# 15-inch FPV quadcopter for carrying loads

**Who needs it, and why**
- Operators who carry tools, sensors and supplies over short distances, with a pilot steering by live video.
- They run their own fleet and workshop and pay for every repair, so a crash should cost them one part, not an aircraft.
- We expect to build 1,000 a year.

**Performance**
- Payload: 7 kg.
- Full throttle on a full pack: at least 1.8 times the take-off weight.
- Hover with the rated payload: at least 10 minutes.

**Size and mass**
- At most 950 x 950 mm in plan, with the propellers turning.
- At most 2.7 kg without battery and payload.

**What it must fit**
- Battery: two 8-cell 10 Ah packs, 29.6 V nominal, 3.7 kg together, held by the operator's 25 mm straps. Both packs feed one QS8 plug, which pilots pull by hand with up to 80 N.
- Payload carrier: four M4 screws from below, on a 24 x 88 mm rectangle. The carrier brings its own legs.
- Spare motors: four M4 screws on a 30 mm circle.
- Spare control boards: M3 on a 30.5 mm square.
- Camera: 19 mm wide with M2 side screws. The pilot sets it by hand from level to at least 30° up.
- Radio control at 2.4 GHz, video at 5.8 GHz.

**Environment**
- Dry weather, -10 to 40 °C, with dust and cut grass at landing sites.
- The antennas must survive the aircraft tipping over.

**Repair**
- Propeller, motor and arm can each be replaced with hand tools, without soldering.

**Design reasoning**

## What 7 kg asks of each rotor

At the mass limit the aircraft takes off at 2.7 + 3.7 + 7 = 13.4 kg, or 131 N. Hovering takes 33 N a rotor, and 1.8 times the weight takes 59 N. I design for 64 N a rotor at 9,500 rpm. That is the frame's main load case. The payload then pulls at about 2 g, 137 N, and the battery's plug is pulled with 80 N.

## Placing four discs in 950 mm

The motors stand 474 mm apart across and 452 mm apart fore and aft. With 381 mm propellers the discs cover 855 x 833 mm, with gaps of 93 and 71 mm. No part of the body lies under a disc.

Filling the whole 950 mm would lengthen the free arm from 256 to 331 mm and make it bend 2.2 times as far. A 400 mm pitch would leave 19 mm between discs and bring the blades over the nose.

The payload hangs under the centre and the battery lies on top, so both stay near the middle. The boards sit between two plates 35 mm apart.

## An arm that is one spare part

A round tube is the real rival: 20 x 1.5 mm aluminium is over three times as stiff as my arm. But it needs a motor mount and a root clamp, and can turn in them after a crash. I choose a flat arm, 22 mm wide and 10 mm thick, with the motor pad in one piece.

Carbon plate would be lighter and stiffer, but our workshop doesn't stock it. The frame is aluminium: 7075-T6 for the arms and the two plates that hold them, 6061-T6 for the top plate, braces and camera cage. A solid arm would weigh about 200 g. Pockets from below take away about 40% and leave a 1.5 mm skin, tapering webs and diagonal ribs.

The worst section is where the pockets start, 75 mm from the centre. The moment is 64 N x 253 mm = 16.2 N m. Two 4.5 mm webs and the skin have a section modulus of about 180 mm³, so the stress is 90 MPa.

Two 3 mm braces under the arms tie front to rear against swinging in plan. They don't stiffen the arms against thrust.

## Holding 17 N m in a 10 mm root

Each root lies between two 2 mm plates. Their middles are 12 mm apart, so 17 N m becomes 1.4 kN of shear in each plate. Two M4 screws at about 3 kN each, with friction of 0.15, would hold only 0.9 kN, and the arm would slip in its clearance holes.

Two 4 mm dowels therefore carry the shear, and the screws only clamp. In the clamp plate a dowel bears on about 1.2 mm of wall: 700 N / (4 x 1.2) = 146 MPa.

## Turning the propeller without gears

A 350 rpm/V motor gives 60 / (2π x 350) = 0.027 N m/A. The propeller needs an estimated 1.3 N m at full throttle, or 48 A. The motor is rated at 0.95 N m and peaks at 1.6 N m, so full throttle is for bursts. Hover at half the thrust takes about 0.65 N m, inside the continuous rating. A gearbox would add a wearing part and gain nothing here.

The 42 x 18 mm stator sits inside a 50 mm bell. Two 688 bearings, 24.5 mm apart between centres, carry an 8 mm shaft. Thrust passes through the shaft screw and its washer into the lower bearing's shoulder. The screw is reached through a 14 mm hole in the arm, so the bell comes off with the motor in place.

The propellers are PA6-GF30 with three blades. Each blade rises toward its tip, so that centrifugal pull offsets bending by thrust.

## Heat and 190 A between two plates

Four motors at 48 A draw about 190 A at full throttle. The battery plug carries 150 A continuously and 300 A in bursts; a loaded hover takes about 70 A.

The speed controller lies lowest in the stack. Gap filler joins the transistors on its underside to a finned heat sink on the clamp plate. At 35 A a motor it loses an estimated 27 W, and 27 W x 0.9 K/W = 24 K of rise. The flight controller sits above on soft grommets.

Three leads run along each arm to an MR60 plug near the root. The sockets' leads are soldered to the board on the bench; a motor swap stops at the plug. The signal plugs are keyed with three, four, five and eight ways, so no set of wires fits another's sockets.

## Camera, antennas and battery plug

Two cage plates hold the camera. One screw on each side is the pivot; the other runs in a curved slot and limits the tilt. A TPU mount at the tail holds both antennas, because a rigid one would pass a tip-over into the antenna's plug. A PA6 saddle holds the battery plug by its waist, so that pulling it doesn't load the solder joints.

## Making 1,000 a year

- **Arms, bottom plate, clamp plate:** routed in one set-up each, with reamed dowel holes. At 4,000 arms a year I don't tie the shape to a casting die.
- **Top plate, braces, cage sides:** laser-cut flat sheet, with no bends or threads.
- **Propellers, tail mount, plug holder:** injection moulded, so their walls have draft. The propeller's bore is reamed afterwards.
- **Battery seat:** pressed in a one-sided rubber mould.
- **Motor base, bell cap, flux ring, spacer, shaft:** turned. The base and cap are then milled, and the shaft is hardened and ground.
- **Heat sink:** sawn from an extrusion.
- **Speed and flight controllers:** FR4 boards, etched, placed and reflowed.
- **Bought:** stators, magnets, bearings, standoffs, connectors, camera, radios and fasteners.

## Building it, and opening it again

The doweled arms go into the bottom plate. The clamp plate, with the heat sink on it, closes over them. Braces, motors and video transmitter follow, then gap filler, speed controller, battery plug and flight controller. Camera cage, standoffs and tail mount come next, then the top plate, which carries no wires. Propellers go on last.

A propeller comes off with one nut. A motor takes the propeller's nut, four screws, a cable tie and a plug. An arm takes longer: the top plate comes off, the ties on the arms are cut, the motor and signal plugs are pulled, and the battery plug is freed from its holder. Then the eight root screws and that arm's brace screw come out, and the clamp plate lifts with its boards.

## Check against the brief

- **7 kg payload:** 137 N / 4 = 34 N on each M4 clinch nut; to be tested.
- **1.8 times take-off weight:** 4 x 64 = 256 N against 131 N at the 13.4 kg limit is 1.95 on a full pack; to be tested. It falls as the pack empties.
- **10 minutes' hover:** 80% of 20 Ah at 70 A is 13.7 minutes at 13 kg. At the 13.4 kg limit it is 73 A and 13.1 minutes; to be tested.
- **950 x 950 mm:** met, 855 x 833 mm.
- **2.7 kg:** not shown yet. Frame 825 g, motors 1,155 g, propellers 168 g, and electronics with soft parts 230 g make 2.38 kg. That is 12% over my own aim of 2,130 g. The boards' components and the leads' copper come on top, and 0.32 kg is left for them. Their masses must be added up before release.
- **Battery, carrier, motor, board and camera interfaces:** met. The 54 mm strap slots take the 25 mm straps, and the plug is a QS8. The carrier's M4 nuts lie on 24 x 88 mm, the motor's M4 holes on a 30 mm circle and the boards' M3 screws on a 30.5 mm square. The cage sides stand 19 mm apart, with 2.2 mm holes for the M2 screws.
- **80 N on the plug:** to be tested.
- **Camera tilt:** met from level to 30°, where the camera's lower rear edge clears the plate by 0.27 mm, or 0.17 mm with the pivot screws' play taken up. The slots allow 35°, but there under 0.1 mm is left, less than the play of the pivot screws, so the camera may touch the plate first. The pivot holes and slots must move up 0.5 mm to cure that.
- **Radio and video:** both links are fitted; range to be tested.
- **-10 to 40 °C, dust and grass:** to be tested. The bearings have the 5 mm width of a shielded 688, but the parts list must still name the shields. The motors are open for cooling.
- **Antennas in a tip-over:** to be tested.
- **Repair without solder:** met, if spare motors come with their plugs fitted and spare arms with their dowels. Arms and propellers come in two hands, so the operator stocks both.

Three more weak spots stay open. At full thrust a motor rises about 6 mm, and the arm rings at an estimated 27 Hz, which the controller's tuning must tolerate; if it can't, the arm must be made stiffer. Full thrust on one rotor alone twists the root plates to an estimated 280 MPa, which is why they are 7075. Their fatigue life at that stress has yet to be worked out. There is no fuse, because a blown one would drop the aircraft; only the plug isolates the battery. The buyer must still be asked whether that will do.

design.py (build123d, millimetres) builds the pieces and their assembly, and ends with product, the parts list, where each made piece names the folder of its shop programs. Its other words: bodies: what moves as one, the first standing still; joins: how the copies of a body hold; joints: a tree, each at 0 in the pose drawn; holds_by: the pair that keeps a setting, or hand, or load; stops: copies that meet at the end of a range; cables: drawn only; order: each copy with the way it comes from, and how far; show: about six seconds of the product at work; in_place: wound, tied or threaded where it sits; carries: the load of its use; yearly: how many are made in a year; spec: the ratings, loads, sizes and flows of such a product; drives: what moves each axis; tools: tool points with their payload; balances: it walks, flies, swims or balances. Part 1 of 2:

FILE: design.py
"""15-inch FPV quadcopter: plate frame, four 4218 outrunners, three-blade propellers. The nose points to -y."""
import math

from build123d import *


# ---- Layout
MOTOR_X, MOTOR_Y = 237, 226
ARM_ANGLE = math.degrees(math.atan2(MOTOR_Y, MOTOR_X))
ARM_REACH = math.hypot(MOTOR_X, MOTOR_Y)
CORNERS = [(-1, -1), (1, -1), (1, 1), (-1, 1)]  # motors 1 to 4; 1 and 3 turn clockwise
BLADE_ANGLES = [89, 87, 33, 31]
M2_HOLE, M3_HOLE, M4_HOLE, HOLE_LEAD = 2.2, 3.2, 4.2, 0.3
BUTTON_HEADS = {3: (5.7, 1.65, 2), 4: (7.6, 2.2, 2.5), 5: (9.5, 2.75, 3)}  # ISO 7380: across, high, key
NUT_H, LOCKNUT_H = 2.4, 4  # M3
PRESS_NUT_D, PRESS_NUT_H, PRESS_NUT_HOLE, PRESS_NUT_SHANK = 7.9, 2, 5.4, 0.9  # M4 clinch nut, hardened for sheet up to 90 HRB: the plate flows into the groove of its shank, and the screw draws its head onto the plate
STACK_WASHER, TAPPING_SCREW = (9, M3_HOLE, 1), (2.9, 9.5, 5.5, 2.4)  # thread, length, head across, head high
TAP_DRILLS = {3: 2.5, 4: 3.3, 5: 4.2}

# ---- Frame
ARM_W, ARM_T, ARM_ROOT = 22, 10, 27
ROOT_W, ROOT_TAPER_TO = 12, 62  # the root narrows between the plates as its moment falls
PAD_R, PAD_HOLE, MOTOR_PCD = 19, 14, 30  # 30 mm M4 motor pattern
HORN, HORN_R = [(-14, 0), (-10, 16), (21, 20), (18, 0)], 3  # bumper on the motor pad
# Full thrust bends the arm with 17 N m (90 MPa) and lifts the motor 6 mm; it rings at 27 Hz. The diagonal ribs keep the open section from twisting
ARM_SKIN, ARM_WEBS, ARM_RIB, POCKET_CORNER = 1.5, (4.5, 1.6), 1.2, 2.8  # the webs taper from root to pad
TRUSS_FROM, TRUSS_TO, BRACE_BRIDGE, DIAGONALS = 74, 307, 7, (6, 4)  # inside and outside the brace
PAD_SKIN, PAD_RECESS, PAD_LOBE, PAD_LOBE_AT = 2.5, 21, 12, 11.5  # under the motor, between its screws
# The root's moment is 1.4 kN of shear in each plate. Two dowels locate the arm and bear that alone at 145 MPa; two screws clamp it
ROOT_SCREWS, ROOT_DOWELS = (46, 64), (34, 55)  # from the centre, along the arm
DOWEL_D, DOWEL_L, DOWEL_PRESS, DOWEL_PLAY, DOWEL_SUNK = 4, 14, 0.02, 0.03, 0.1
EAR_END, EAR_W, WAIST_X, WAIST_R, SIDE_X, CLAMP_END_X = 71, 23, 40, 15, 30, 20
BRACE_X, BRACE_W, BRACE_T, BRACE_EYE = 159, 10, 3, 18
BRACE_AT = ARM_REACH * BRACE_X / MOTOR_X
BRACE_Y = MOTOR_Y * BRACE_X / MOTOR_X
BOTTOM_T = CLAMP_T = TOP_T = CAGE_T = 2
PLATE_R, WINDOW_CORNER, CENTRE_HOLE = 2.5, 4, 22
PAYLOAD_POINT = (12, 44)  # four M4 nuts between the roots, to which the load's carrier is screwed from below
STANDOFF_D, STANDOFF_L, STANDOFF_TAP, STANDOFF_CHAMFER = 5, 35, 8, 0.3
NOSE_POST, MID_POST, TAIL_POST = (16, -154), (24, 58), (16, 115)
POSTS = [(s * x, y) for x, y in (NOSE_POST, (MID_POST[0], -MID_POST[1]), MID_POST, TAIL_POST) for s in (-1, 1)]
TAIL_END, TONGUE_END, NOTCH_END = 121, 150, 107
SEAT_Y = -15
LOOP_FROM, LOOP_TO, LOOP_X, SHOULDER_X = 5, 72, 42, 33  # strap loops, from the seat's middle
STRAP_SLOT_X, STRAP_SLOT_W, STRAP_SLOT_L = 34.7, 5.4, 54
TIE_HOLES, TIE_HOLE_D = [(12.5, -64), (16.5, 46)], 4.5
TOP_NOSE = [(4, -156), (10, -162), (18, -162), (21, -157), (21.5, -148), (24, -130), (25, -118), (30, -98)]
TOP_TAIL = [(31, 66), (20.5, 69), (20.5, TAIL_END), (12, TAIL_END), (10.5, NOTCH_END)]
BOTTOM_NOSE = [(4, -156), (10, -159.5), (18, -159.5), (21, -155), (22.5, -138), (23, -112), (26, -100), (26, -72), (SIDE_X, -62)]
BOTTOM_VENTS = [(-82, 32, 44), (76, 21, 34), (118, 20, 38)]  # middle, width, length

DECK = BUTTON_HEADS[3][1] + BRACE_T  # the aircraft stands on the brace screws
ARM_TOP = DECK + ARM_T
CLAMP_TOP = ARM_TOP + CLAMP_T
ROOF = DECK + STANDOFF_L
TOP = ROOF + TOP_T

# ---- Battery seat
SEAT_HALF, RAIL_W, RAIL_L, RAIL_T, RAIL_END = 31, 8.5, 160, 2, 10.5
BAR_L, BAR_T, BAR_PITCH, SCREW_RELIEF = 24, 3.5, 35, 7

# ---- Camera and cage: 19 mm micro camera with M2 side screws
CAMERA_W, CAMERA_FRONT, CAMERA_BACK, LENS_D, LENS_REACH = 19, 8, 9, 15.5, 19
CAMERA_Y, CAMERA_Z, CAMERA_TILT, TILT_MAX, TILT_R = -138, DECK + 13, 20, 35, 6
CAMERA_WASHER = (5, M2_HOLE, 0.3)  # under the four screws that clamp the tilt
CAGE_FRONT, CAGE_BULGE, CAGE_BACK = -157, -160, -106
CAGE_X = (CAMERA_W + CAGE_T) / 2
TABS, TAB_PLAY, TAB_RELIEF, TAB_LEAD = [(-146, 8), (-120, 16)], 0.2, 1.6, 0.5  # middle, length
SLOT_RELIEF = 2.2  # the cutter's room at each corner of a tab's slot
CAGE_PINCH = 0.1  # the shoulders stand so much taller than the standoffs, and the plates clamp them
CAGE_WINDOW = (-118.5, 13, 21)  # middle, length, height

# ---- Tail mount, from the underside of the top plate
# The crown is a closed dome: half outlines of its foot and of its flat top, from nose to tail
DOME_FOOT = [(0, 107.6), (7.5, 108.4), (10.3, 113), (11.4, 120.5), (14.6, 128), (15.7, 140), (15.7, 152), (11, 161.5), (0, 164.5)]
DOME_TOP = [(0, 137), (4, 137.2), (6.5, 138), (8.5, 139.5), (10, 141.5), (10.5, 144), (10.5, 146.5), (7, 150.3), (0, 152)]
DOME_H, DOME_ARC, MOUNT_WALL = 10, range(5, 76, 14), 2.2
WING_Y, WING_W, WING_H, WING_HALF, WING_R = 144, 7.5, 8, 22.5, 2.5
APRON_NOSE, APRON_HALF, APRON_FRONT, APRON_BACK = 10.5, 16.5, 105.5, 142  # under the top plate
SLEEVE_D, SLEEVE_L, GRIP, RIB_X, RIB_T, RIB_L = 9.5, 14, 0.3, 15.1, 2, 10
ANTENNA_Y, WELL_D, SHELF_Z, SHELF_T, HEX_BOSS_D = 154.5, 9.9, -10, 3, 12.5  # the antenna's plug fills a well in the crown, and clamps its floor on the socket
ANTENNA_L, ANTENNA_PLUG_D, ANTENNA_PLUG_L, STEM_D, ANTENNA_HEAD_D, ANTENNA_HEAD_L = 138, 9.5, 15, 3.5, 14.5, 17
SMA_D, SMA_PITCH, SMA_DEPTH, SMA_FLATS, SMA_NUT_H = 6.35, 0.706, 4, 8, 5.5  # SMA, 1/4-36
SMA_THREAD_L, SMA_FLANGE, SMA_BODY, SMA_HOLE = SHELF_T + SMA_DEPTH, 3, 5.5, 6.5  # bulkhead socket
DIPOLE_D, DIPOLE_L, DIPOLE_Z = 3, 39, 4  # clipped into the wings from below

# ---- Motor, from the top of the arm
BELL_D, RING_BORE, RING_FROM, RING_TO, RING_CHAMFER = 50, 47, 7.5, 32, 0.3
FOOT_T, FOOT_W, FOOT_HUB = 6, 9, 24
TUBE_D, TUBE_TOP, LEDGE_D, STEP_BORE = 20, 30, 23, 14
BEARING_D, BEARING_W, BEARING_SPLIT, LOWER_BEARING = 16, 5, 10.6, 0.5  # 688
BALL_CIRCLE, BALL_D, BALL_PLAY = 11.8, 2, 0.03
BEARING_PRESS, BEARING_SLIDE, JOURNAL_PLAY = 0.015, 0.01, 0.005  # lower seat N7, upper seat G7; the journal slides, so that the bell comes off
# The shaft screw clamps washer, inner rings and spacer against the collar, and the lower bearing takes the thrust against its shoulder. A wave spring
# lifts the upper outer ring with 39 N (65 N/mm); thrust acts the same way, so it unloads neither bearing
SPACER_D, SPACER_BORE, SPACER_CHAMFER, SHAFT_WASHER, CLAMP_GAP = 10.4, 8.1, 0.2, (10, 5.3, 1), 0.5
WAVE_D, WAVE_BORE, WAVE_T, WAVES, WAVE_FREE, WAVE_FITTED = 15.8, 11.8, 0.25, 3, 2.3, 1.7
SPACER_Z = LOWER_BEARING + BEARING_W
SPACER_L = TUBE_TOP - BEARING_W - SPACER_Z
WAVE_Z = TUBE_TOP - BEARING_W - WAVE_FITTED
STATOR_D, STATOR_H, STATOR_Z, TEETH, TOOTH_W, YOKE_D = 42, 18, 11.5, 12, 4, 26
SHOE_T, SHOE_GAP, END_TURN, COIL_W = 1.4, 2, 2.5, (6.8, 9.4)
LEAD_OUT_R, LEAD_OUT_Z = 16.5, 3.5
POLES, AIR_GAP, MAGNET_ARC, BOND = 14, 0.5, 21, 0.03
CROWN_H, CROWN_D, CROWN_GAP = 2, 46.9, 21.3  # teeth on the cap space the magnets; the gap in degrees leaves 0.12 of play
RIM_TOP, RIM_BORE, CAP_HUB_D, CAP_UNDER, CAP_CONE, PROP_SEAT = 34.5, 44, 20, 35, 40, 43
SERRATIONS, SERRATION_DEPTH = 24, 0.4  # bite into the propeller's hub
SPOKES, SPOKE_W, WINDOW_FROM, WINDOW_TO, WINDOW_R = 10, 2.4, 11.5, 21.5, 1.7
SHAFT_D, SHAFT_SEAT_D, COLLAR_D, COLLAR_STEP_D = 8, 9, 12, 10.4
SHAFT_PRESS, RING_PRESS = 0.035, 0.08
THREAD_FROM, SHAFT_TOP, SHAFT_TAP, SHAFT_DRILLED = 52, 69, 11, 25
SHAFT_END = LOWER_BEARING + CLAMP_GAP
LEAD_IN = 0.4

# ---- Propeller, 15 x 7, from the middle of its hub
PROP_R, BLADES, HUB_D, HUB_H, HUB_BORE, HUB_WAIST, DRAFT = 190.5, 3, 22, 13, 8.03, -5.7, 1
HUB_POCKETS, POCKET_R, POCKET_D, POCKET_DEPTH = 9, 7.5, 3.2, 9.5
# The blade rises so that its centrifugal pull cancels the bending by its thrust
BLADE = [  # radius, leading edge, trailing edge, height of mid-chord, pitch angle, thickness
    (7, 7.5, -7.5, 1.2, 14, 5.2), (18, 8.5, -9, 1.3, 22, 5.1), (30, 11.5, -12, 1.6, 29, 4.7), (45, 13.7, -13.6, 2.1, 29, 4.1),
    (60, 15, -14.4, 2.7, 25, 3.7), (80, 16, -14, 3.4, 19.5, 3.3), (100, 16, -12.6, 4.1, 16, 2.9), (125, 15, -10.2, 5, 13, 2.5),
    (150, 12.6, -8.2, 5.9, 10.5, 2.1), (170, 9.6, -6.6, 6.6, 9.5, 1.8), (183, 7.2, -5.2, 7, 9, 1.6), (PROP_R, 4, -2.8, 7.2, 8.5, 1.4)]
AIRFOIL_UPPER, AIRFOIL_LOWER = [(0.01, 0.62), (0.25, 1.15), (0.6, 0.62)], [(0.01, -0.4), (0.25, -0.3), (0.6, -0.15)]
TRAILING_EDGE = 0.7  # a blunt land, which the melt fills and which takes no nick

# ---- Electronics, all under the top plate
STACK = 30.5  # 30.5 mm M3 stack pattern
SINK_W, SINK_L, SINK_BASE, FIN_H, FIN_T, FIN_PITCH, FINS, SINK_RIB = 64, 59, 1.5, 3.5, 1, 3.05, 19, 6
BOARD_T, BOARD_HOLE, GROMMET_D, GROMMET_LIP = 1.6, 4, 6, 2.25  # the lips are 2.5 before the locknuts squeeze them
GROMMET_H = BOARD_T + 2 * GROMMET_LIP
STACK_Z = CLAMP_TOP + FIN_H + SINK_BASE
ESC_Z = STACK_Z + GROMMET_LIP
FC_Z = ESC_Z + GROMMET_H
ESC_W, ESC_L, FC_W, FC_L, BOARD_R = 66, 90, 42, 54, 3
PHASE_PAD_X, PHASE_PAD_YS, BATTERY_PAD = 30.8, (5, 15, 25), (5.5, 38)
LOW_FET_X, FET_BODY, SHUNT_X, SHUNT_BODY, GAP_PAD_W = 27.4, (8.8, 8.6, 1.7), 20.6, (3.4, 7.2, 1.1), 13.5  # under the speed controller, beside each phase pad
CAMERA_SOCKET_Y, RECEIVER_SOCKET_Y, SOCKET_Z = -5, 5, 1.5  # keyed JST SH sockets
VTX_Y, VTX_W, VTX_FOOT, VTX_H = 76, 36, 3, 12
RECEIVER = (19, 12, 4)

# ---- Battery plug: a QS8 that lies on the bottom plate under the tail mount, with its mouth to the back
PLUG_Y, PLUG_W, PLUG_T, PLUG_L, PLUG_PITCH, PLUG_COVER, PLUG_ENTRY = 128, 28, 14, 34, 14, (25, 12, 11), 6
PLUG_PIN_D, PLUG_MOUTH, PLUG_WAIST, PLUG_WAIST_AT, PLUG_WAIST_L, PLUG_PLAY, PLUG_R = 8, 16, 26, 8, 6, 0.2, 2
HOLDER_HALF, HOLDER_L, HOLDER_ROOF, HOLDER_CHEEK, HOLDER_BOSS, HOLDER_ROOT_R = 20.6, 17, 2.5, 2.4, 6.4, 0.6
HOLDER_PILOT, HOLDER_PILOT_L, HOLDER_CORE, PEG_D, PEG_H, PEG_Y = 2.3, 8.5, 3, 1.9, 1.7, 5.5
HOLDER_Y = PLUG_Y + PLUG_WAIST_AT + PLUG_WAIST_L / 2
HOLDER_SCREW_X, CHEEK_X = (PLUG_WAIST + HOLDER_BOSS) / 2 + PLUG_PLAY, (PLUG_W + HOLDER_CHEEK) / 2 + PLUG_PLAY
RECEIVER_H = PLUG_T + HOLDER_ROOF + RECEIVER[2] / 2  # above the bottom plate

# ---- Leads along the arms, each set with an MR60 plug that is tied on near the root
LEAD_D, LEAD_PITCH, BATTERY_LEAD_D, WIRE_D = 3.4, 3.5, 6.5, 0.9
MR60_AT, MR60_BODY, MR60_COVER, MR60_PITCH, MR60_NOSE = 99, (19.5, 7.4, 7), (20.5, 8.4, 12), 5.5, 6  # wide, high, long
TIE_W, TIE_T = 3.6, 1.1
SHRINK_AT, SHRINK_L, SHRINK_T = 274, 22, 0.4

BASE = (Align.CENTER, Align.CENTER, Align.MIN)


def at(x=0, y=0, z=0, turn=0):
    return Location((x, y, z), (0, 0, turn))


def spread(k, count, pitch):
    return (k - (count - 1) / 2) * pitch


def polar(r, angle):
    return r * math.cos(math.radians(angle)), r * math.sin(math.radians(angle))


def on_arm(along, across=0, corner=(1, 1)):
    """A place on an arm; across is positive toward the fore-and-aft centre line."""
    c, s = polar(1, ARM_ANGLE)
    return corner[0] * (along * c - across * s), corner[1] * (along * s + across * c)


def heading(corner):
    return math.degrees(math.atan2(corner[1] * MOTOR_Y, corner[0] * MOTOR_X))


def both_sides(points):
    return points + [(-x, y) for x, y in reversed(points)]


def ear(inner_x):
    """The outline round a rear arm's root, from the waist to where it meets the plate's side at inner_x."""
    c, s = polar(1, ARM_ANGLE)
    half = EAR_W / 2
    return [on_arm((WAIST_X - half * s) / c, -half), on_arm(EAR_END, -half), on_arm(EAR_END, half), on_arm((inner_x + half * s) / c, half)]


def both_ears(inner_x):
    rear = ear(inner_x)
    return [(x, -y) for x, y in reversed(rear)] + rear


ROOT_HOLES = [on_arm(s, 0, c) for c in CORNERS for s in ROOT_SCREWS]
DOWEL_HOLES = [on_arm(s, 0, c) for c in CORNERS for s in ROOT_DOWELS]
PAYLOAD_HOLES = [(x * PAYLOAD_POINT[0], y * PAYLOAD_POINT[1]) for x, y in CORNERS]
HOLDER_HOLES = [(s * HOLDER_SCREW_X, HOLDER_Y) for s in (-1, 1)]
PEGS = [(s * CHEEK_X, s * PEG_Y) for s in (-1, 1)]
STACK_HOLES = [(x * STACK / 2, y * STACK / 2) for x, y in CORNERS]
VTX_HOLES = [(x, VTX_Y + y) for x, y in STACK_HOLES]
MOTOR_HOLES = [polar(MOTOR_PCD / 2, 45 + 90 * k) for k in range(4)]


def tapped_hole(d, depth, drilled):
    """A blind thread along +z, with the drilled run-out and point beyond it."""
    r = TAP_DRILLS[d] / 2
    with BuildPart() as hole:
        with BuildSketch(Plane.XZ):
            Polygon((0, 0), (d / 2, 0), (d / 2, depth), (r, depth), (r, drilled), (0, drilled + r / math.tan(math.radians(59))), align=None)
        revolve(axis=Axis.Z)
    return hole.part


def at_waist(vertex):
    return abs(abs(vertex.X) - WAIST_X) < 0.01 and abs(vertex.Y) < WAIST_X


def dowel_mouths(part, side):
    """The rims of the dowel holes on the underside (0) or the top (-1)."""
    rims = part.edges().filter_by(GeomType.CIRCLE).group_by(Axis.Z)[side]
    return rims.filter_by(lambda rim: abs(2 * rim.radius - DOWEL_D) < 2 * DOWEL_PLAY)


def tab_slots():
    """Each slot's inner wall lies against its tab, so that the cage can't shift across."""
    width = CAGE_T + TAB_PLAY
    with BuildSketch() as slots:
        for y, length in TABS:
            with Locations((0, y)), GridLocations(CAMERA_W + width, 0, 2, 1):
                Rectangle(width, length + TAB_PLAY)
                with GridLocations(0, length + TAB_PLAY - SLOT_RELIEF, 1, 2):
                    SlotCenterToCenter(width, SLOT_RELIEF)
    return slots.sketch


# ======================================================================== Frame
def truss_pockets():
    """Triangles between two tapering webs and a zigzag rib; a bridge is left for the brace's screw"""
    def node(s, side):
        web = ARM_WEBS[0] + (ARM_WEBS[1] - ARM_WEBS[0]) * (s - TRUSS_FROM) / (TRUSS_TO - TRUSS_FROM)
        return s, side * (ARM_W / 2 - web + ARM_RIB / 2)

    fields = [(TRUSS_FROM, BRACE_AT - BRACE_BRIDGE / 2), (BRACE_AT + BRACE_BRIDGE / 2, TRUSS_TO)]
    with BuildSketch() as pockets:
        for (start, end), count in zip(fields, DIAGONALS):
            stations = [start, *[start + (end - start) * k / count for k in range(count + 1)], end]
            nodes = [node(s, (-1) ** k) for k, s in enumerate(stations)]
            for k in range(count + 1):
                with BuildSketch(mode=Mode.PRIVATE) as pocket:
                    Polygon(*nodes[k:k + 3][::(-1) ** k], align=None)
                    offset(amount=-ARM_RIB / 2, kind=Kind.INTERSECTION)
                    fillet(pocket.vertices(), POCKET_CORNER)
                add(pocket.sketch)
    return pockets.sketch


PAD_RECESSES = [(0, 0, PAD_RECESS), *[(*polar(PAD_LOBE_AT, 90 * k), PAD_LOBE) for k in range(4)]]


def make_arm():
    """Front left and rear right; origin under the aircraft's centre."""
    with BuildPart() as arm:
        with BuildSketch() as plan:
            side = [(ARM_ROOT, ROOT_W / 2), (ROOT_TAPER_TO, ARM_W / 2), (ARM_REACH, ARM_W / 2)]
            Polygon(*[(s, -y) for s, y in side], *reversed(side), align=None)
            fillet(plan.vertices().group_by(Axis.X)[0], ROOT_W / 2)
            with Locations((ARM_REACH, 0)):
                Circle(PAD_R)
                Polygon(*reversed(HORN), align=None)
            corners = plan.vertices().filter_by(lambda v: v.X > ARM_REACH - 2 * PAD_R)
            fillet(corners.filter_by(lambda v: v.X < ARM_REACH - PAD_R / 2 and abs(abs(v.Y) - ARM_W / 2) < 0.01), ARM_W / 2)
            fillet(plan.vertices().filter_by(lambda v: v.X > ARM_REACH + PAD_R / 2 and v.Y > 1), HORN_R)
            with Locations((ARM_REACH, 0)):
                Circle(PAD_HOLE / 2, mode=Mode.SUBTRACT)
                with Locations(*MOTOR_HOLES):
                    Circle(M4_HOLE / 2, mode=Mode.SUBTRACT)
            with Locations(*[(s, 0) for s in ROOT_SCREWS]):
                Circle(M4_HOLE / 2, mode=Mode.SUBTRACT)
            with Locations(*[(s, 0) for s in ROOT_DOWELS]):
                Circle((DOWEL_D - DOWEL_PRESS) / 2, mode=Mode.SUBTRACT)
            with Locations((BRACE_AT, 0)):
                Circle(M3_HOLE / 2, mode=Mode.SUBTRACT)
        extrude(amount=ARM_T)
        chamfer(dowel_mouths(arm, 0), HOLE_LEAD)
        extrude(truss_pockets(), amount=ARM_T - ARM_SKIN, dir=(0, 0, 1), mode=Mode.SUBTRACT)
        for x, y, d in PAD_RECESSES:
            with Locations((ARM_REACH + x, y)):
                Cylinder(d / 2, ARM_T - PAD_SKIN, align=BASE, mode=Mode.SUBTRACT)
    return arm.part


def make_arm_mirrored():
    """Front right and rear left."""
    with BuildPart() as arm:
        add(make_arm())
        mirror(about=Plane.XZ, mode=Mode.REPLACE)
    return arm.part


def make_side_brace():
    with BuildPart() as brace:
        with BuildSketch() as plan:
            Rectangle(2 * BRACE_Y, BRACE_W)
            with Locations((-BRACE_Y, 0), (BRACE_Y, 0)):
                Circle(BRACE_EYE / 2)
            fillet(plan.vertices().filter_by(lambda v: abs(abs(v.Y) - BRACE_W / 2) < 0.01), BRACE_EYE)
            with Locations((-BRACE_Y, 0), (BRACE_Y, 0)):
                Circle(M3_HOLE / 2, mode=Mode.SUBTRACT)
        extrude(amount=BRACE_T)
    return brace.part


def make_bottom_plate():
    tail = [(SIDE_X, 62), (21, 72), (21, TONGUE_END)]  # its end carries the battery plug
    with BuildPart() as plate:
        with BuildSketch() as plan:
            Polygon(*both_sides(BOTTOM_NOSE + both_ears(SIDE_X) + tail), align=None)
            fillet(plan.vertices().filter_by(at_waist, reverse=True), PLATE_R)
            fillet(plan.vertices().filter_by(at_waist), WAIST_R)
            with Locations(*ROOT_HOLES):
                Circle(M4_HOLE / 2, mode=Mode.SUBTRACT)
            with Locations(*DOWEL_HOLES):
                Circle((DOWEL_D + DOWEL_PLAY) / 2, mode=Mode.SUBTRACT)
            with Locations(*PAYLOAD_HOLES):
                Circle(PRESS_NUT_HOLE / 2, mode=Mode.SUBTRACT)
            with Locations(*POSTS, *STACK_HOLES, *VTX_HOLES, *HOLDER_HOLES):
                Circle(M3_HOLE / 2, mode=Mode.SUBTRACT)
            with Locations((0, HOLDER_Y)), Locations(*PEGS):
                Circle(M2_HOLE / 2, mode=Mode.SUBTRACT)
            Circle(CENTRE_HOLE / 2, mode=Mode.SUBTRACT)
            for y, width, length in BOTTOM_VENTS:
                with Locations((0, y)):
                    RectangleRounded(width, length, WINDOW_CORNER, mode=Mode.SUBTRACT)
            add(tab_slots(), mode=Mode.SUBTRACT)
        extrude(amount=BOTTOM_T)
        chamfer(dowel_mouths(plate, -1), HOLE_LEAD)
    return plate.part


def make_clamp_plate():
    """Lies on the arm roots and carries the press nuts, the heat sink and the board stack"""
    with BuildPart() as plate:
        with BuildSketch() as plan:
            Polygon(*both_sides(both_ears(CLAMP_END_X)), align=None)
            fillet(plan.vertices().filter_by(at_waist, reverse=True), PLATE_R)
            fillet(plan.vertices().filter_by(at_waist), WAIST_R)
            with Locations(*ROOT_HOLES):
                Circle(PRESS_NUT_HOLE / 2, mode=Mode.SUBTRACT)
            with Locations(*DOWEL_HOLES):
                Circle((DOWEL_D + DOWEL_PLAY) / 2, mode=Mode.SUBTRACT)
            with Locations(*STACK_HOLES):
                Circle(M3_HOLE / 2, mode=Mode.SUBTRACT)
            Circle(CENTRE_HOLE / 2, mode=Mode.SUBTRACT)
        extrude(amount=CLAMP_T)
        chamfer(dowel_mouths(plate, 0), HOLE_LEAD)
    return plate.part


def make_top_plate():
    loop = [(SHOULDER_X, LOOP_FROM - 1), (LOOP_X, LOOP_FROM + 2), (LOOP_X, LOOP_TO - 7), (SHOULDER_X, LOOP_TO)]
    loops = [(x, SEAT_Y - y) for x, y in reversed(loop)] + [(x, SEAT_Y + y) for x, y in loop]
    with BuildPart() as plate:
        with BuildSketch() as plan:
            Polygon(*both_sides(TOP_NOSE + loops + TOP_TAIL), align=None)
            fillet(plan.vertices(), PLATE_R)
            with Locations((0, SEAT_Y)), GridLocations(2 * STRAP_SLOT_X, LOOP_FROM + LOOP_TO - 2, 2, 2):
                RectangleRounded(STRAP_SLOT_W, STRAP_SLOT_L, PLATE_R, mode=Mode.SUBTRACT)
            with Locations(*POSTS):
                Circle(M3_HOLE / 2, mode=Mode.SUBTRACT)
            with Locations(*both_sides(TIE_HOLES)):
                Circle(TIE_HOLE_D / 2, mode=Mode.SUBTRACT)
            add(tab_slots(), mode=Mode.SUBTRACT)
        extrude(amount=TOP_T)
    return plate.part


def make_cage_side():
    """Drawn flat: x runs fore and aft, y is the height above the bottom plate."""
    pivot, low, high = (CAMERA_Y, CAMERA_Z - DECK), -CAGE_PINCH / 2, STANDOFF_L + CAGE_PINCH / 2
    with BuildPart() as side:
        with BuildSketch() as plan:
            Polygon((CAGE_FRONT, low), (CAGE_BACK, low), (CAGE_BACK, high), (CAGE_BULGE, high), (CAGE_BULGE, pivot[1]), align=None)
            for y, length in TABS:
                with Locations((y, -BOTTOM_T)):
                    Rectangle(length, BOTTOM_T + STANDOFF_L + TOP_T, align=(Align.CENTER, Align.MIN))
                with Locations((y, STANDOFF_L / 2)), GridLocations(length + TAB_RELIEF, high - low, 2, 2):
                    Circle(TAB_RELIEF / 2, mode=Mode.SUBTRACT)  # relief at each shoulder
            tips = plan.vertices().group_by(Axis.Y)
            chamfer(tips[0] + tips[-1], TAB_LEAD)
            with Locations((CAGE_WINDOW[0], STANDOFF_L / 2)):
                RectangleRounded(*CAGE_WINDOW[1:], PLATE_R, mode=Mode.SUBTRACT)
            with Locations(pivot):
                Circle(M2_HOLE / 2, mode=Mode.SUBTRACT)
            with BuildLine(mode=Mode.PRIVATE) as swing:
                CenterArc(pivot, TILT_R, 0, -TILT_MAX)
            SlotArc(swing.edges()[0], M2_HOLE, mode=Mode.SUBTRACT)
        extrude(amount=CAGE_T)
    return side.part


def make_battery_seat():
    """Self-adhesive pad; the battery lies on its two bars, clear of the screw heads."""
    with BuildPart() as seat:
        with BuildSketch() as rails:
            with GridLocations(2 * SEAT_HALF - RAIL_W, 0, 2, 1):
                Rectangle(RAIL_W, RAIL_L - RAIL_END)
            with GridLocations(2 * SEAT_HALF - RAIL_END, RAIL_L - RAIL_END, 2, 2):
                Circle(RAIL_END / 2)
            Rectangle(2 * SEAT_HALF, BAR_PITCH + BAR_L)
            with Locations((0, -SEAT_Y)), GridLocations(2 * MID_POST[0], 2 * MID_POST[1], 2, 2):
                Circle(SCREW_RELIEF / 2, mode=Mode.SUBTRACT)
        extrude(amount=RAIL_T)
        with BuildSketch(Plane.XY.offset(RAIL_T)), GridLocations(0, BAR_PITCH, 1, 2):
            RectangleRounded(2 * SEAT_HALF - 1, BAR_L - 1, 1.5)
        extrude(amount=BAR_T - RAIL_T, taper=5)
    return seat.part


def dome(wall=0):
    """The crown, or with a wall the hollow under it. It closes in from its foot to its top along an arc of an ellipse."""
    def drawn_in(outline, by):
        half, front, back = max(x for x, _ in outline), outline[0][1], outline[-1][1]
        return [Vector(x * (1 - by / half), y + by * (1.5 * (back - y) - (y - front)) / (back - front)) for x, y in outline]

    def section(inward, z):
        with BuildSketch(mode=Mode.PRIVATE) as outline:
            with BuildLine():
                Spline(*[a + (b - a) * inward for a, b in zip(drawn_in(DOME_FOOT, wall), drawn_in(DOME_TOP, wall / 4))], tangents=((1, 0), (-1, 0)), tangent_scalars=(1, 1))
                mirror(about=Plane.YZ)
            make_face()
        return at(z=z) * outline.sketch

    arc = [polar(1, angle) for angle in DOME_ARC]
    (out, low), (apex, high) = arc[0], arc[-1]
    with BuildPart() as body:
        loft([section((out - across) / (out - apex), (DOME_H - wall) * (up - low) / (high - low)) for across, up in arc])
        if wall:  # on down through the apron
            loft([section(-0.02, -wall), section(0, 0)])
    return body.part


def make_tail_mount():
    """Soft holder: its sleeves grip the tail standoffs, its wings hold the dipole, and the antenna rises from its closed crown."""
    tube = WELL_D / 2 + MOUNT_WALL
    with BuildPart(mode=Mode.PRIVATE) as hollow:
        add(dome(MOUNT_WALL))
        with BuildSketch(Plane.XY.offset(-2 * MOUNT_WALL)), Locations((0, ANTENNA_Y + tube)):  # the well's wall runs into the crown's back
            SlotCenterToCenter(2 * tube, 2 * tube + 0.6, rotation=90)
        extrude(amount=DOME_H + 2 * MOUNT_WALL, taper=-DRAFT, mode=Mode.SUBTRACT)
    with BuildPart() as mount:
        with BuildSketch(), Locations((0, WING_Y)):
            RectangleRounded(2 * WING_HALF, WING_W, WING_R + 0.5)
        extrude(amount=WING_H, taper=DRAFT)
        fillet(mount.edges().group_by(Axis.Z)[-1], WING_R)
        add(dome())
        with BuildSketch() as apron:
            Polygon(*both_sides([(APRON_NOSE, APRON_FRONT), (APRON_HALF, TAIL_POST[1] - SLEEVE_D / 3), (APRON_HALF, APRON_BACK)]), align=None)
            fillet(apron.vertices().group_by(Axis.Y)[0], WING_R)
        extrude(amount=-MOUNT_WALL, taper=DRAFT)
        add(hollow.part, mode=Mode.SUBTRACT)
        with BuildSketch(), Locations(*POSTS[-2:]):
            Circle(SLEEVE_D / 2)
        extrude(amount=-SLEEVE_L, taper=DRAFT)
        with BuildSketch(), Locations((0, TAIL_POST[1])), GridLocations(2 * RIB_X, 0, 2, 1):
            Rectangle(RIB_T, APRON_BACK - 2 - TAIL_POST[1], align=(Align.CENTER, Align.MIN))
        extrude(amount=-RIB_L, taper=DRAFT / 2)
        with BuildSketch(), Locations((0, ANTENNA_Y)):
            Circle(tube)
        extrude(amount=SHELF_Z, taper=DRAFT / 2)
        with BuildSketch(Plane.XY.offset(SHELF_Z)), Locations((0, ANTENNA_Y)):  # keeps the socket from turning
            Circle(HEX_BOSS_D / 2)
        extrude(amount=-SMA_FLANGE, taper=DRAFT)
        with BuildSketch(Plane.XY.offset(SHELF_Z)), Locations((0, ANTENNA_Y)):
            RegularPolygon(SMA_FLATS / 2, 6, major_radius=False)
        extrude(amount=-SMA_FLANGE, mode=Mode.SUBTRACT)
        with BuildSketch(Plane.XY.offset(SHELF_Z + SHELF_T)), Locations((0, ANTENNA_Y)):
            Circle(WELL_D / 2)
        extrude(amount=DOME_H - SHELF_Z, taper=-DRAFT / 2, mode=Mode.SUBTRACT)
        with BuildSketch(Plane.XY.offset(DIPOLE_Z + DIPOLE_D / 2)), Locations((0, WING_Y)):
            Rectangle(DIPOLE_L + 1, DIPOLE_D - GRIP)
        extrude(amount=-WING_H, taper=-DRAFT / 2, mode=Mode.SUBTRACT)
        with Locations(*POSTS[-2:]):
            Hole((STANDOFF_D - GRIP) / 2)
        with Locations((0, ANTENNA_Y)):
            Hole(SMA_HOLE / 2)
    return mount.part


def make_plug_holder():
    """A saddle over the battery plug, with its origin under the roof. Its two screw bosses sit in the plug's waist and take the pull"""
    with BuildPart() as holder:
        with BuildSketch():
            RectangleRounded(2 * HOLDER_HALF, HOLDER_L, 1.5)
        extrude(amount=HOLDER_ROOF, taper=2 * DRAFT)
        with BuildSketch() as legs:
            with GridLocations(2 * CHEEK_X, 0, 2, 1):
                Rectangle(HOLDER_CHEEK, HOLDER_L - 2)
            with GridLocations(2 * HOLDER_SCREW_X, 0, 2, 1):
                Rectangle(HOLDER_BOSS, PLUG_WAIST_L - 2 * PLUG_PLAY)
            fillet(legs.vertices().filter_by(lambda v: abs(v.X) > CHEEK_X), 1)
        extrude(amount=-PLUG_T, taper=DRAFT / 2)
        roof = holder.faces().filter_by(Plane.XY).sort_by(Axis.Z)[-2]
        fillet([edge for wire in roof.inner_wires() for edge in wire.edges()], HOLDER_ROOT_R)
        with BuildSketch(Plane.XY.offset(-PLUG_T)), Locations(*PEGS):
            Circle(PEG_D / 2)
        extrude(amount=-PEG_H, taper=8 * DRAFT)
        with BuildSketch(Plane.XY.offset(HOLDER_PILOT_L - PLUG_T)), GridLocations(2 * HOLDER_SCREW_X, 0, 2, 1):
            Circle(HOLDER_CORE / 2)
        extrude(amount=PLUG_T, taper=-DRAFT, mode=Mode.SUBTRACT)
        with GridLocations(2 * HOLDER_SCREW_X, 0, 2, 1):
            Hole(HOLDER_PILOT / 2)
    return holder.part


# ======================================================================== Motor
def base_profile():
    """Half section of the turned base: a foot, a ledge for the stator, and a tube with a step between two bearing seats."""
    tight, sliding, c = (BEARING_D - BEARING_PRESS) / 2, (BEARING_D + BEARING_SLIDE) / 2, LEAD_IN
    return [(tight + c, 0), (PAD_R - c, 0), (PAD_R, c), (PAD_R, FOOT_T - c), (PAD_R - c, FOOT_T), (LEDGE_D / 2, FOOT_T), (LEDGE_D / 2, STATOR_Z),
            (TUBE_D / 2 - BOND, STATOR_Z), (TUBE_D / 2 - BOND, TUBE_TOP - c), (TUBE_D / 2 - BOND - c, TUBE_TOP), (sliding + c, TUBE_TOP),
            (sliding, TUBE_TOP - c), (sliding, WAVE_Z), (STEP_BORE / 2, WAVE_Z), (STEP_BORE / 2, SPACER_Z), (tight, SPACER_Z), (tight, c)]


def foot_outline():
    with BuildSketch() as foot:
        Circle(FOOT_HUB / 2)
        with PolarLocations(0, 2, 45, 180):
            Rectangle(2 * PAD_R + 4, FOOT_W)
        fillet(foot.vertices().filter_by(lambda v: math.hypot(v.X, v.Y) < PAD_R and abs(abs(v.X) - abs(v.Y)) < FOOT_W), 3.5)
    return foot.sketch


def make_motor_base():
    with BuildPart() as base:
        with BuildSketch(Plane.XZ):
            Polygon(*base_profile(), align=None)
        revolve(axis=Axis.Z)
        extrude(foot_outline(), amount=TUBE_TOP, mode=Mode.INTERSECT)
        with Locations(*MOTOR_HOLES):
            Cylinder(2, FOOT_T, align=BASE, mode=Mode.SUBTRACT)
    return base.part


def make_stator_core():
    with BuildPart() as core:
        with BuildSketch():
            Circle(STATOR_D / 2)
            Circle(STATOR_D / 2 - SHOE_T, mode=Mode.SUBTRACT)
            with PolarLocations(STATOR_D / 2, TEETH, 180 / TEETH):
                Rectangle(4 * SHOE_T, SHOE_GAP, mode=Mode.SUBTRACT)
            with PolarLocations(0, TEETH // 2, 0, 180):
                Rectangle(STATOR_D - SHOE_T, TOOTH_W)
            Circle(YOKE_D / 2)
            Circle(TUBE_D / 2, mode=Mode.SUBTRACT)
        extrude(amount=STATOR_H)
        chamfer(core.edges().filter_by(GeomType.CIRCLE).filter_by(lambda e: e.radius < YOKE_D / 2 - 1), LEAD_IN)
    return core.part


def make_stator_winding():
    """Twelve coils, their jumpers and the three phase ends; origin as the core's."""
    ends = (YOKE_D / 2 + 0.3, STATOR_D / 2 - SHOE_T - 0.7)
    with BuildPart(mode=Mode.PRIVATE) as coil:
        for r, width in zip(ends, COIL_W):
            with BuildSketch(Plane.YZ.offset(r)), Locations((0, STATOR_H / 2)):
                RectangleRounded(width, STATOR_H + 2 * END_TURN, END_TURN)
        loft(ruled=True)
        Box(STATOR_D, TOOTH_W, STATOR_H, align=BASE, mode=Mode.SUBTRACT)
    with BuildPart() as winding:
        with BuildSketch(Plane.XY.offset(-END_TURN - 0.8)):
            Circle(LEAD_OUT_R + 1.6)
            Circle(LEAD_OUT_R - 1.6, mode=Mode.SUBTRACT)
        extrude(amount=1.4)
        with PolarLocations(0, TEETH):
            add(coil.part)
        with Locations((-LEAD_OUT_R, 0, LEAD_OUT_Z - STATOR_Z - 1)), GridLocations(0, LEAD_PITCH, 1, 3):
            Cylinder(1, STATOR_Z - LEAD_OUT_Z - END_TURN + 0.5, align=BASE)
    return winding.part


def cap_profile():
    """Half section of the bell's cap; the crown under the spigot leads it into the flux ring."""
    rim, spigot, crown, bore, c = BELL_D / 2, (RING_BORE + RING_PRESS) / 2, CROWN_D / 2, SHAFT_SEAT_D / 2, LEAD_IN
    tips = STATOR_Z + STATOR_H - CROWN_H
    return [(bore + c, CAP_UNDER), (8, CAP_UNDER), (RIM_BORE / 2, RING_TO + 0.6), (RIM_BORE / 2, tips), (crown - c, tips), (crown, tips + c),
            (crown, tips + CROWN_H), (spigot, tips + CROWN_H + c), (spigot, RING_TO), (rim, RING_TO), (rim, RIM_TOP - 0.8), (rim - 1.8, RIM_TOP + 0.6),
            (CAP_HUB_D / 2, CAP_CONE), (CAP_HUB_D / 2, PROP_SEAT - c), (CAP_HUB_D / 2 - c, PROP_SEAT), (bore, PROP_SEAT), (bore, CAP_UNDER + c)]


def cap_window():
    with BuildSketch() as window:
        Circle(WINDOW_TO)
        Circle(WINDOW_FROM, mode=Mode.SUBTRACT)
        apex = SPOKE_W / 2 / math.sin(math.pi / SPOKES)
        with Locations((apex, 0)):
            Polygon((0, 0), polar(BELL_D, -180 / SPOKES), polar(BELL_D, 180 / SPOKES), align=None, mode=Mode.INTERSECT)
        fillet(window.vertices().filter_by(lambda v: abs(v.Y) > 0.1), WINDOW_R)
    return window.sketch


def make_bell_cap():
    with BuildPart() as cap:
        with BuildSketch(Plane.XZ):
            Polygon(*cap_profile(), align=None)
        revolve(axis=Axis.Z)
        with BuildSketch(), PolarLocations(0, SPOKES):
            add(cap_window())
        extrude(amount=PROP_SEAT, mode=Mode.SUBTRACT)
        with BuildSketch(Plane.XY.offset(STATOR_Z + STATOR_H)), PolarLocations(0, POLES):
            Polygon((0, 0), polar(BELL_D, -CROWN_GAP / 2), polar(BELL_D, CROWN_GAP / 2), align=None)
        extrude(amount=-CROWN_H, mode=Mode.SUBTRACT)
        with BuildSketch(*[Plane.XZ.rotated((0, 0, 360 * k / SERRATIONS)) for k in range(SERRATIONS // 2)]):
            Polygon((0, PROP_SEAT - SERRATION_DEPTH), (SERRATION_DEPTH, PROP_SEAT), (-SERRATION_DEPTH, PROP_SEAT), align=None)
        extrude(amount=CAP_HUB_D / 2, both=True, mode=Mode.SUBTRACT)
    return cap.part


def make_flux_ring():
    with BuildPart() as ring:
        with BuildSketch(Plane.XY.offset(RING_FROM)):
            Circle(BELL_D / 2)
            Circle(RING_BORE / 2, mode=Mode.SUBTRACT)
        extrude(amount=RING_TO - RING_FROM)
        chamfer(ring.edges().filter_by(GeomType.CIRCLE), RING_CHAMFER)
    return ring.part


def make_magnet():
    with BuildPart() as magnet:
        with BuildSketch(Plane.XZ.rotated((0, 0, -MAGNET_ARC / 2))), Locations((STATOR_D / 2 + AIR_GAP, STATOR_Z)):
            Rectangle((RING_BORE - STATOR_D) / 2 - AIR_GAP - BOND, STATOR_H, align=Align.MIN)
        revolve(axis=Axis.Z, revolution_arc=MAGNET_ARC)
    return magnet.part


def shaft_profile():
    """Outside of the shaft from its lower end: journal, collar, seat for the cap, pilot for the propeller, M8 thread."""
    r, journal, seat, c = SHAFT_D / 2, (SHAFT_D - JOURNAL_PLAY) / 2, (SHAFT_SEAT_D + SHAFT_PRESS) / 2, LEAD_IN
    return [(journal - c, SHAFT_END), (journal, SHAFT_END + c), (journal, TUBE_TOP), (COLLAR_STEP_D / 2, TUBE_TOP), (COLLAR_STEP_D / 2, TUBE_TOP + 1),
            (COLLAR_D / 2, TUBE_TOP + 2), (COLLAR_D / 2, CAP_UNDER), (seat, CAP_UNDER), (seat, PROP_SEAT - 1), (r, PROP_SEAT - 0.3),
            (r, SHAFT_TOP - 0.8), (r - 0.8, SHAFT_TOP)]


def make_shaft():
    with BuildPart() as shaft:
        with BuildSketch(Plane.XZ):
            Polygon((0, SHAFT_END), *shaft_profile(), (0, SHAFT_TOP), align=None)
        revolve(axis=Axis.Z)
        with Locations((0, 0, SHAFT_END)):
            add(tapped_hole(5, SHAFT_TAP, SHAFT_DRILLED), mode=Mode.SUBTRACT)
    return shaft.part


def make_bearing_spacer():
    return ring(SPACER_D, SPACER_BORE, SPACER_L, SPACER_Z, SPACER_CHAMFER)


# ======================================================================== Propellers
def chord_point(row, share, rise=0):
    """A point of a blade section: share of the chord from the leading edge, and rise above the chord."""
    r, lead, trail, height, angle, _ = row
    y = lead + (trail - lead) * share
    return r, y, height + (y - (lead + trail) / 2) * math.tan(math.radians(angle)) + rise


def blade_section(row):
    skins = []
    for side, airfoil in ((1, AIRFOIL_UPPER), (-1, AIRFOIL_LOWER)):
        points = [chord_point(row, share, rise * row[-1]) for share, rise in airfoil]
        skins.append(Edge.make_bezier(chord_point(row, 0), *points, *[chord_point(row, share, side * TRAILING_EDGE / 2) for share in (0.9, 1)]))
    return Face(Wire([*skins, Edge.make_line(*[skin @ 1 for skin in skins])]))


def make_propeller_ccw():
    lean = math.tan(math.radians(DRAFT))
    with BuildPart(mode=Mode.PRIVATE) as blade:
        loft([blade_section(row) for row in BLADE])
    with BuildPart() as prop:
        with BuildSketch(Plane.XZ):
            Polygon((0, -HUB_H / 2), (HUB_D / 2 - (HUB_WAIST + HUB_H / 2) * lean, -HUB_H / 2), (HUB_D / 2, HUB_WAIST),
                    (HUB_D / 2 - (HUB_H / 2 - HUB_WAIST) * lean, HUB_H / 2), (0, HUB_H / 2), align=None)
        revolve(axis=Axis.Z)
        fillet(prop.edges().group_by(Axis.Z)[-1], 0.6)
        with PolarLocations(0, BLADES, 0):
            add(blade.part)
        with BuildSketch(Plane.XY.offset(HUB_H / 2)), PolarLocations(POCKET_R, HUB_POCKETS, 180 / HUB_POCKETS):  # a rib lies behind each blade
            Circle(POCKET_D / 2)
        extrude(amount=-POCKET_DEPTH, taper=DRAFT, mode=Mode.SUBTRACT)
        with Locations(Location((0, 0, -HUB_H / 2), (180, 0, 0))):  # drilling and reaming take away the gate, which lies on the axis
            CounterSinkHole(HUB_BORE / 2, HUB_BORE / 2 + LEAD_IN, counter_sink_angle=90)
    return prop.part


def make_propeller_cw():
    with BuildPart() as prop:
        add(make_propeller_ccw())
        mirror(about=Plane.XZ, mode=Mode.REPLACE)
    return prop.part


# ======================================================================== Boards
def bare_board(width, length):
    with BuildPart() as board:
        with BuildSketch():
            RectangleRounded(width, length, BOARD_R)
            with Locations(*STACK_HOLES):
                Circle(BOARD_HOLE / 2, mode=Mode.SUBTRACT)
        extrude(amount=BOARD_T)
    return board.part


def make_speed_controller():
    return bare_board(ESC_W, ESC_L)


def make_flight_controller():
    return bare_board(FC_W, FC_L)


def sink_section():
    """The fins run fore and aft and stand on the clamp plate; two ribs among them take the stack screws."""
    fins = [x for x in (spread(k, FINS, FIN_PITCH) for k in range(FINS)) if abs(abs(x) - STACK / 2) > SINK_RIB / 2 + FIN_T]
    with BuildSketch() as section:
        with Locations((0, FIN_H)):
            Rectangle(SINK_W, SINK_BASE, align=(Align.CENTER, Align.MIN))
        with Locations(*[(x, 0) for x in fins]):
            Rectangle(FIN_T, FIN_H, align=(Align.CENTER, Align.MIN))
        with GridLocations(STACK, 0, 2, 1):
            Rectangle(SINK_RIB, FIN_H, align=(Align.CENTER, Align.MIN))
    return section.sketch


def make_heat_sink():
    """Under the speed controller; it sheds heat to the air that passes between the plates, and through the clamp plate to the arms"""
    with BuildPart() as sink:
        with BuildSketch(Plane.XZ):
            add(sink_section())
        extrude(amount=SINK_L / 2, both=True)
        with Locations(*STACK_HOLES):
            Hole(1.5)
    return sink.part


def make_gap_pad():
    """A bead of gap filler on the sink: it flows round the low-side transistors and the shunts as the board goes on, and cures there"""
    with BuildPart() as pad:
        with Locations((SINK_W / 2, 0)):
            Box(GAP_PAD_W, SINK_L, GROMMET_LIP, align=(Align.MAX, Align.CENTER, Align.MIN))
        for x, body in ((LOW_FET_X, FET_BODY), (SHUNT_X, SHUNT_BODY)):
            with Locations(*[(x, s * y, GROMMET_LIP) for y in PHASE_PAD_YS for s in (-1, 1)]):
                Box(*body, align=(Align.CENTER, Align.CENTER, Align.MAX), mode=Mode.SUBTRACT)
    return pad.part


# ======================================================================== Bought units
def make_camera():
    """Origin on the tilt axis; the lens looks along -y."""
    with BuildPart() as camera:
        with BuildSketch(Plane.XZ.offset(-CAMERA_BACK)):
            RectangleRounded(CAMERA_W, CAMERA_W, 2)
        extrude(amount=CAMERA_BACK + CAMERA_FRONT)
        with BuildSketch(Plane.XY):
            Polygon((0, -CAMERA_FRONT), (0, -LENS_REACH + 0.3), (LENS_D / 2 - 1.6, -LENS_REACH + 0.7), (LENS_D / 2 - 1.4, -LENS_REACH), (LENS_D / 2 - 0.5, -LENS_REACH),
                    (LENS_D / 2, -LENS_REACH + 0.5), (LENS_D / 2, -LENS_REACH + 5), (6, -LENS_REACH + 6), (6, -CAMERA_FRONT - 2), (7, -CAMERA_FRONT - 2), (7, -CAMERA_FRONT), align=None)
        revolve(axis=Axis.Y)
        with Locations((0, CAMERA_BACK, 3)):
            Box(7, 4, 3.5)  # keyed three-way socket
        with Locations((0, TILT_R / 2, 0)), GridLocations(CAMERA_W - 4, TILT_R, 2, 2):
            Cylinder(1, 4, rotation=(0, 90, 0), mode=Mode.SUBTRACT)
    return camera.part

def make_video_transmitter():
    """Finned case on four tapped feet"""
    with BuildPart() as vtx:
        with Locations(*STACK_HOLES):
            Cylinder(2.7, VTX_FOOT, align=BASE)
        with BuildSketch(Plane.XY.offset(VTX_FOOT)):
            RectangleRounded(VTX_W, VTX_W, 2.5)
        extrude(amount=VTX_H - VTX_FOOT)
        with Locations((0, 0, VTX_H)), GridLocations(3, 0, 9, 1):
            Box(1.8, VTX_W, 6, mode=Mode.SUBTRACT)
        with Locations((0, -VTX_W / 2, VTX_FOOT + 3)):
            Box(7, 4, 3)  # keyed five-way socket
        with Locations((0, VTX_W / 2, VTX_FOOT + 3)):
            Cylinder(1.8, 6, rotation=(90, 0, 0))  # MMCX socket
        with Locations(*STACK_HOLES):
            Cylinder(1.5, 7, align=BASE, mode=Mode.SUBTRACT)
    return vtx.part


def make_receiver():
    with BuildPart() as receiver:
        Box(*RECEIVER)
        fillet(receiver.edges().filter_by(Axis.Y), 1)
    return receiver.part


def make_dipole():
    with BuildPart() as dipole:
        Cylinder(DIPOLE_D / 2, DIPOLE_L, rotation=(0, 90, 0))
        Box(8, DIPOLE_D, DIPOLE_D)
    return dipole.part


def make_video_antenna():
    with BuildPart() as antenna:
        with Locations((0, 0, ANTENNA_L - ANTENNA_HEAD_L)):
            Cylinder(ANTENNA_HEAD_D / 2, ANTENNA_HEAD_L, align=BASE)
        fillet(antenna.edges().filter_by(GeomType.CIRCLE), 5)
        Cylinder(STEM_D / 2, ANTENNA_L - 1, align=BASE)
        with Locations((0, 0, SMA_NUT_H)):
            Cylinder(ANTENNA_PLUG_D / 2, ANTENNA_PLUG_L - SMA_NUT_H, align=BASE)
        with BuildSketch():
            RegularPolygon(SMA_FLATS / 2, 6, major_radius=False)
        extrude(amount=SMA_NUT_H)
        Cylinder(SMA_D / 2, SMA_DEPTH, align=BASE, mode=Mode.SUBTRACT)
    return antenna.part


def make_sma_socket():
    """Origin on the face of its hexagon, which bears under the shelf; the pigtail leaves toward -x."""
    with BuildPart() as socket:
        Cylinder(SMA_D / 2, SMA_THREAD_L, align=BASE)
        with BuildSketch():
            RegularPolygon(SMA_FLATS / 2, 6, major_radius=False)
        extrude(amount=-SMA_FLANGE)
        with Locations((0, 0, -SMA_FLANGE - SMA_BODY / 2)):
            Box(SMA_BODY, SMA_BODY, SMA_BODY)
            with Locations((-4, 0, 0)):
                Cylinder(1.8, 6, rotation=(0, 90, 0))
    return socket.part


def make_battery_plug():
    """Keyed mouth toward +z, a waist on each narrow side, and a rear cover over the solder cups"""
    with BuildSketch() as section:
        Rectangle(PLUG_W, PLUG_T)
        chamfer(section.vertices().group_by(Axis.X)[-1], 3)
        fillet(section.vertices().group_by(Axis.X)[0], PLUG_R)
    with BuildPart() as plug:
        extrude(section.sketch, amount=PLUG_L)
        with BuildSketch(Plane.XY.offset(PLUG_L)):
            add(section.sketch)
            offset(amount=-1, kind=Kind.INTERSECTION)
        extrude(amount=-PLUG_MOUTH, mode=Mode.SUBTRACT)
        with BuildSketch(Plane.XY.offset(PLUG_WAIST_AT)):
            Rectangle(PLUG_W, PLUG_T)
            RectangleRounded(PLUG_WAIST, PLUG_T, PLUG_R, mode=Mode.SUBTRACT)
        extrude(amount=PLUG_WAIST_L, mode=Mode.SUBTRACT)
        with GridLocations(PLUG_PITCH, 0, 2, 1):
            Cylinder(PLUG_PIN_D / 2, PLUG_L - 3, align=BASE)
        with BuildSketch():
            RectangleRounded(*PLUG_COVER[:2], 3)
        extrude(amount=-PLUG_COVER[2])
        with Locations((0, 0, -PLUG_COVER[2])), GridLocations(PLUG_PITCH, 0, 2, 1):
            Cylinder(BATTERY_LEAD_D / 2 + PLUG_PLAY, PLUG_ENTRY, align=BASE, mode=Mode.SUBTRACT)
    return plug.part


def mr60_half(way):
    """Origin on the arm, at the joint of the two halves; body and rear cover reach out along way * x. The keyed nose is the socket's."""
    middle = MR60_COVER[1] / 2
    with BuildPart() as half:
        for start, (width, height, length) in ((0, MR60_BODY), (MR60_BODY[2], MR60_COVER)):
            with BuildSketch(Plane.YZ.offset(way * start)), Locations((0, middle)):
                RectangleRounded(width, height, 2)
            extrude(amount=way * length)
        with BuildSketch(Plane.YZ.offset(way * (MR60_BODY[2] + MR60_COVER[2]))), Locations((0, middle)), GridLocations(MR60_PITCH, 0, 3, 1):
            Circle(LEAD_D / 2 + 0.2)
        extrude(amount=-way * 5, mode=Mode.SUBTRACT)
        with BuildSketch(Plane.YZ) as nose:
            with Locations((0, middle)):
                Rectangle(MR60_BODY[0] - 2.5, MR60_BODY[1] - 2.5)
            chamfer(nose.vertices().group_by(Axis.X)[-1], 1.5)
        extrude(amount=MR60_NOSE, mode=Mode.SUBTRACT if way > 0 else Mode.ADD)
    return half.part


def make_motor_plug():
    return mr60_half(1)


def make_motor_socket():
    return mr60_half(-1)


def make_grommet():
    with BuildPart() as grommet:
        with Locations((0, 0, 0), (0, 0, GROMMET_H - GROMMET_LIP)):
            Cylinder(GROMMET_D / 2, GROMMET_LIP, align=BASE)
        Cylinder(BOARD_HOLE / 2, GROMMET_H, align=BASE)
        Hole(1.5)
    return grommet.part


def make_arm_tie():
    """Round the arm and the joint of the motor's plug, between its two covers."""
    top = ARM_T + (MR60_COVER[1] + MR60_BODY[1]) / 2
    with BuildSketch() as bundle:
        Rectangle(ARM_W, ARM_T, align=(Align.CENTER, Align.MIN))
        with Locations((0, top)):
            RectangleRounded(*MR60_BODY[:2], 2, align=(Align.CENTER, Align.MAX))
        Polygon(*both_sides([(ARM_W / 2, ARM_T), (MR60_BODY[0] / 2, top - 2)]), align=None)
    with BuildPart() as tie:
        with BuildSketch(Plane.YZ):
            add(bundle.sketch)
            offset(amount=TIE_T)
            add(bundle.sketch, mode=Mode.SUBTRACT)
        extrude(amount=TIE_W / 2, both=True)
        with Locations((0, MR60_BODY[0] / 2 - 4, top + 0.1)):
            Box(TIE_W + 1.4, 4.5, 3.4, align=BASE)
            Box(TIE_W, TIE_T, 6, align=BASE)
    return tie.part


def make_lead_sleeve():
    with BuildPart() as sleeve:
        with BuildSketch(Plane.YZ), Locations((0, LEAD_PITCH / 2 + SHRINK_T)):
            SlotCenterToCenter(2 * LEAD_PITCH, LEAD_PITCH + 2 * SHRINK_T)
            SlotCenterToCenter(2 * LEAD_PITCH, LEAD_PITCH, mode=Mode.SUBTRACT)
        extrude(amount=SHRINK_L)
    return sleeve.part


# ======================================================================== Standard parts
def ring(outside, bore, height, z=0, broken=0):
    with BuildPart() as part:
        with BuildSketch(Plane.XY.offset(z)):
            Circle(outside / 2)
            Circle(bore / 2, mode=Mode.SUBTRACT)
        extrude(amount=height)
        if broken:
            chamfer(part.edges().filter_by(GeomType.CIRCLE), broken)
    return part.part


def make_bearing_inner_ring():
    with BuildPart() as inner:
        add(ring(BEARING_SPLIT, SHAFT_D, BEARING_W, broken=0.2))
        with Locations((0, 0, BEARING_W / 2)):
            Torus(BALL_CIRCLE / 2, BALL_D / 2 + BALL_PLAY, mode=Mode.SUBTRACT)
    return inner.part


def make_bearing_outer_ring():
    """With its row of balls, which runs in the inner ring's groove and takes the thrust"""
    with BuildPart() as outer:
        add(ring(BEARING_D, BEARING_SPLIT + 0.2, BEARING_W, broken=0.3))
        with Locations((0, 0, BEARING_W / 2)):
            Torus(BALL_CIRCLE / 2, BALL_D / 2)
    return outer.part


def make_screw(d, length):
    """ISO 7380 button head; ISO 4762 cap head in M2."""
    across, high, key = BUTTON_HEADS.get(d, (3.8, 2, 1.5))
    with BuildPart() as screw:
        with BuildSketch(Plane.XZ):
            with BuildLine():
                Polyline((key * 0.6, high), (0, high), (0, -length), (d * 0.38, -length), (d / 2, d * 0.12 - length), (d / 2, 0), (across / 2, 0), (across / 2, high * 0.15))
                if d in BUTTON_HEADS:
                    RadiusArc((across / 2, high * 0.15), (key * 0.6, high), -across * 0.55)
                else:
                    Polyline((across / 2, high * 0.15), (across / 2, high), (key * 0.6, high))
            make_face()
        revolve(axis=Axis.Z)
        with BuildSketch(Plane.XY.offset(high)):
            RegularPolygon(key / 2, 6, major_radius=False)
        extrude(amount=-high * 0.6, mode=Mode.SUBTRACT)
    return screw.part


def make_nut(d, flats, hexagon, height, flange=0):
    """Locknut with a nylon collar above its hexagon."""
    with BuildPart() as nut:
        with BuildSketch():
            RegularPolygon(flats / 2, 6, major_radius=False)
        extrude(amount=hexagon)
        Cylinder(flats * 0.47, height, align=BASE)
        fillet(nut.edges().group_by(Axis.Z)[-1], d / 8)
        if flange:
            Cylinder(flange / 2, 1.2, align=BASE)
            with Locations((0, 0, 1.2)):
                Cone(flange / 2, flats / 2 - 0.5, 1.2, align=BASE)
        Hole(d / 2)
    return nut.part


def make_tapping_screw():
    d, length, across, high = TAPPING_SCREW
    with BuildPart() as screw:
        with BuildSketch(Plane.XZ):
            Polygon((0, -length), (d * 0.1, -length), (d / 2, d * 0.8 - length), (d / 2, 0), (across / 2, 0), (across / 2, high * 0.6), (across / 3, high), (0, high), align=None)
        revolve(axis=Axis.Z)
        with Locations((0, 0, high)), PolarLocations(0, 2, 0, 180):
            Box(d, 0.7, high, mode=Mode.SUBTRACT)
    return screw.part


def make_press_nut():
    with BuildPart() as nut:
        add(ring(PRESS_NUT_D, 4, PRESS_NUT_H))
        add(ring(PRESS_NUT_HOLE, 4, PRESS_NUT_SHANK, -PRESS_NUT_SHANK))
    return nut.part


def make_dowel():
    with BuildPart() as dowel:
        Cylinder(DOWEL_D / 2, DOWEL_L, align=BASE)
        chamfer(dowel.edges().filter_by(GeomType.CIRCLE), LEAD_IN)
    return dowel.part


def make_standoff():
    with BuildPart() as post:
        Cylinder(STANDOFF_D / 2, STANDOFF_L, align=BASE)
        chamfer(post.edges().filter_by(GeomType.CIRCLE), STANDOFF_CHAMFER)
        with Locations(Location(), Location((0, 0, STANDOFF_L), (180, 0, 0))):
            Cylinder(1.5, STANDOFF_TAP, align=BASE, mode=Mode.SUBTRACT)
    return post.part


def make_wave_spring():
    """As fitted, squeezed from WAVE_FREE."""
    steps, swing = 12 * WAVES, (WAVE_FITTED - WAVE_T) / 2
    rims = [Edge.make_spline([(*polar(d / 2, 360 * k / steps), swing * (1 + math.cos(2 * math.pi * WAVES * k / steps))) for k in range(steps)], periodic=True)
            for d in (WAVE_BORE, WAVE_D)]
    with BuildPart() as spring:
        for half in ((0, 0.5), (0.5, 1)):
            add(Solid.extrude(Face.make_surface_from_curves(*[rim.trim(*half) for rim in rims]), (0, 0, WAVE_T)))
    return spring.part


# ======================================================================== Assembly
def from_below(x, y, z):
    return Location((x, y, z), (180, 0, 0))


ARMS = [at(0, 0, DECK, heading(c)) for c in CORNERS]
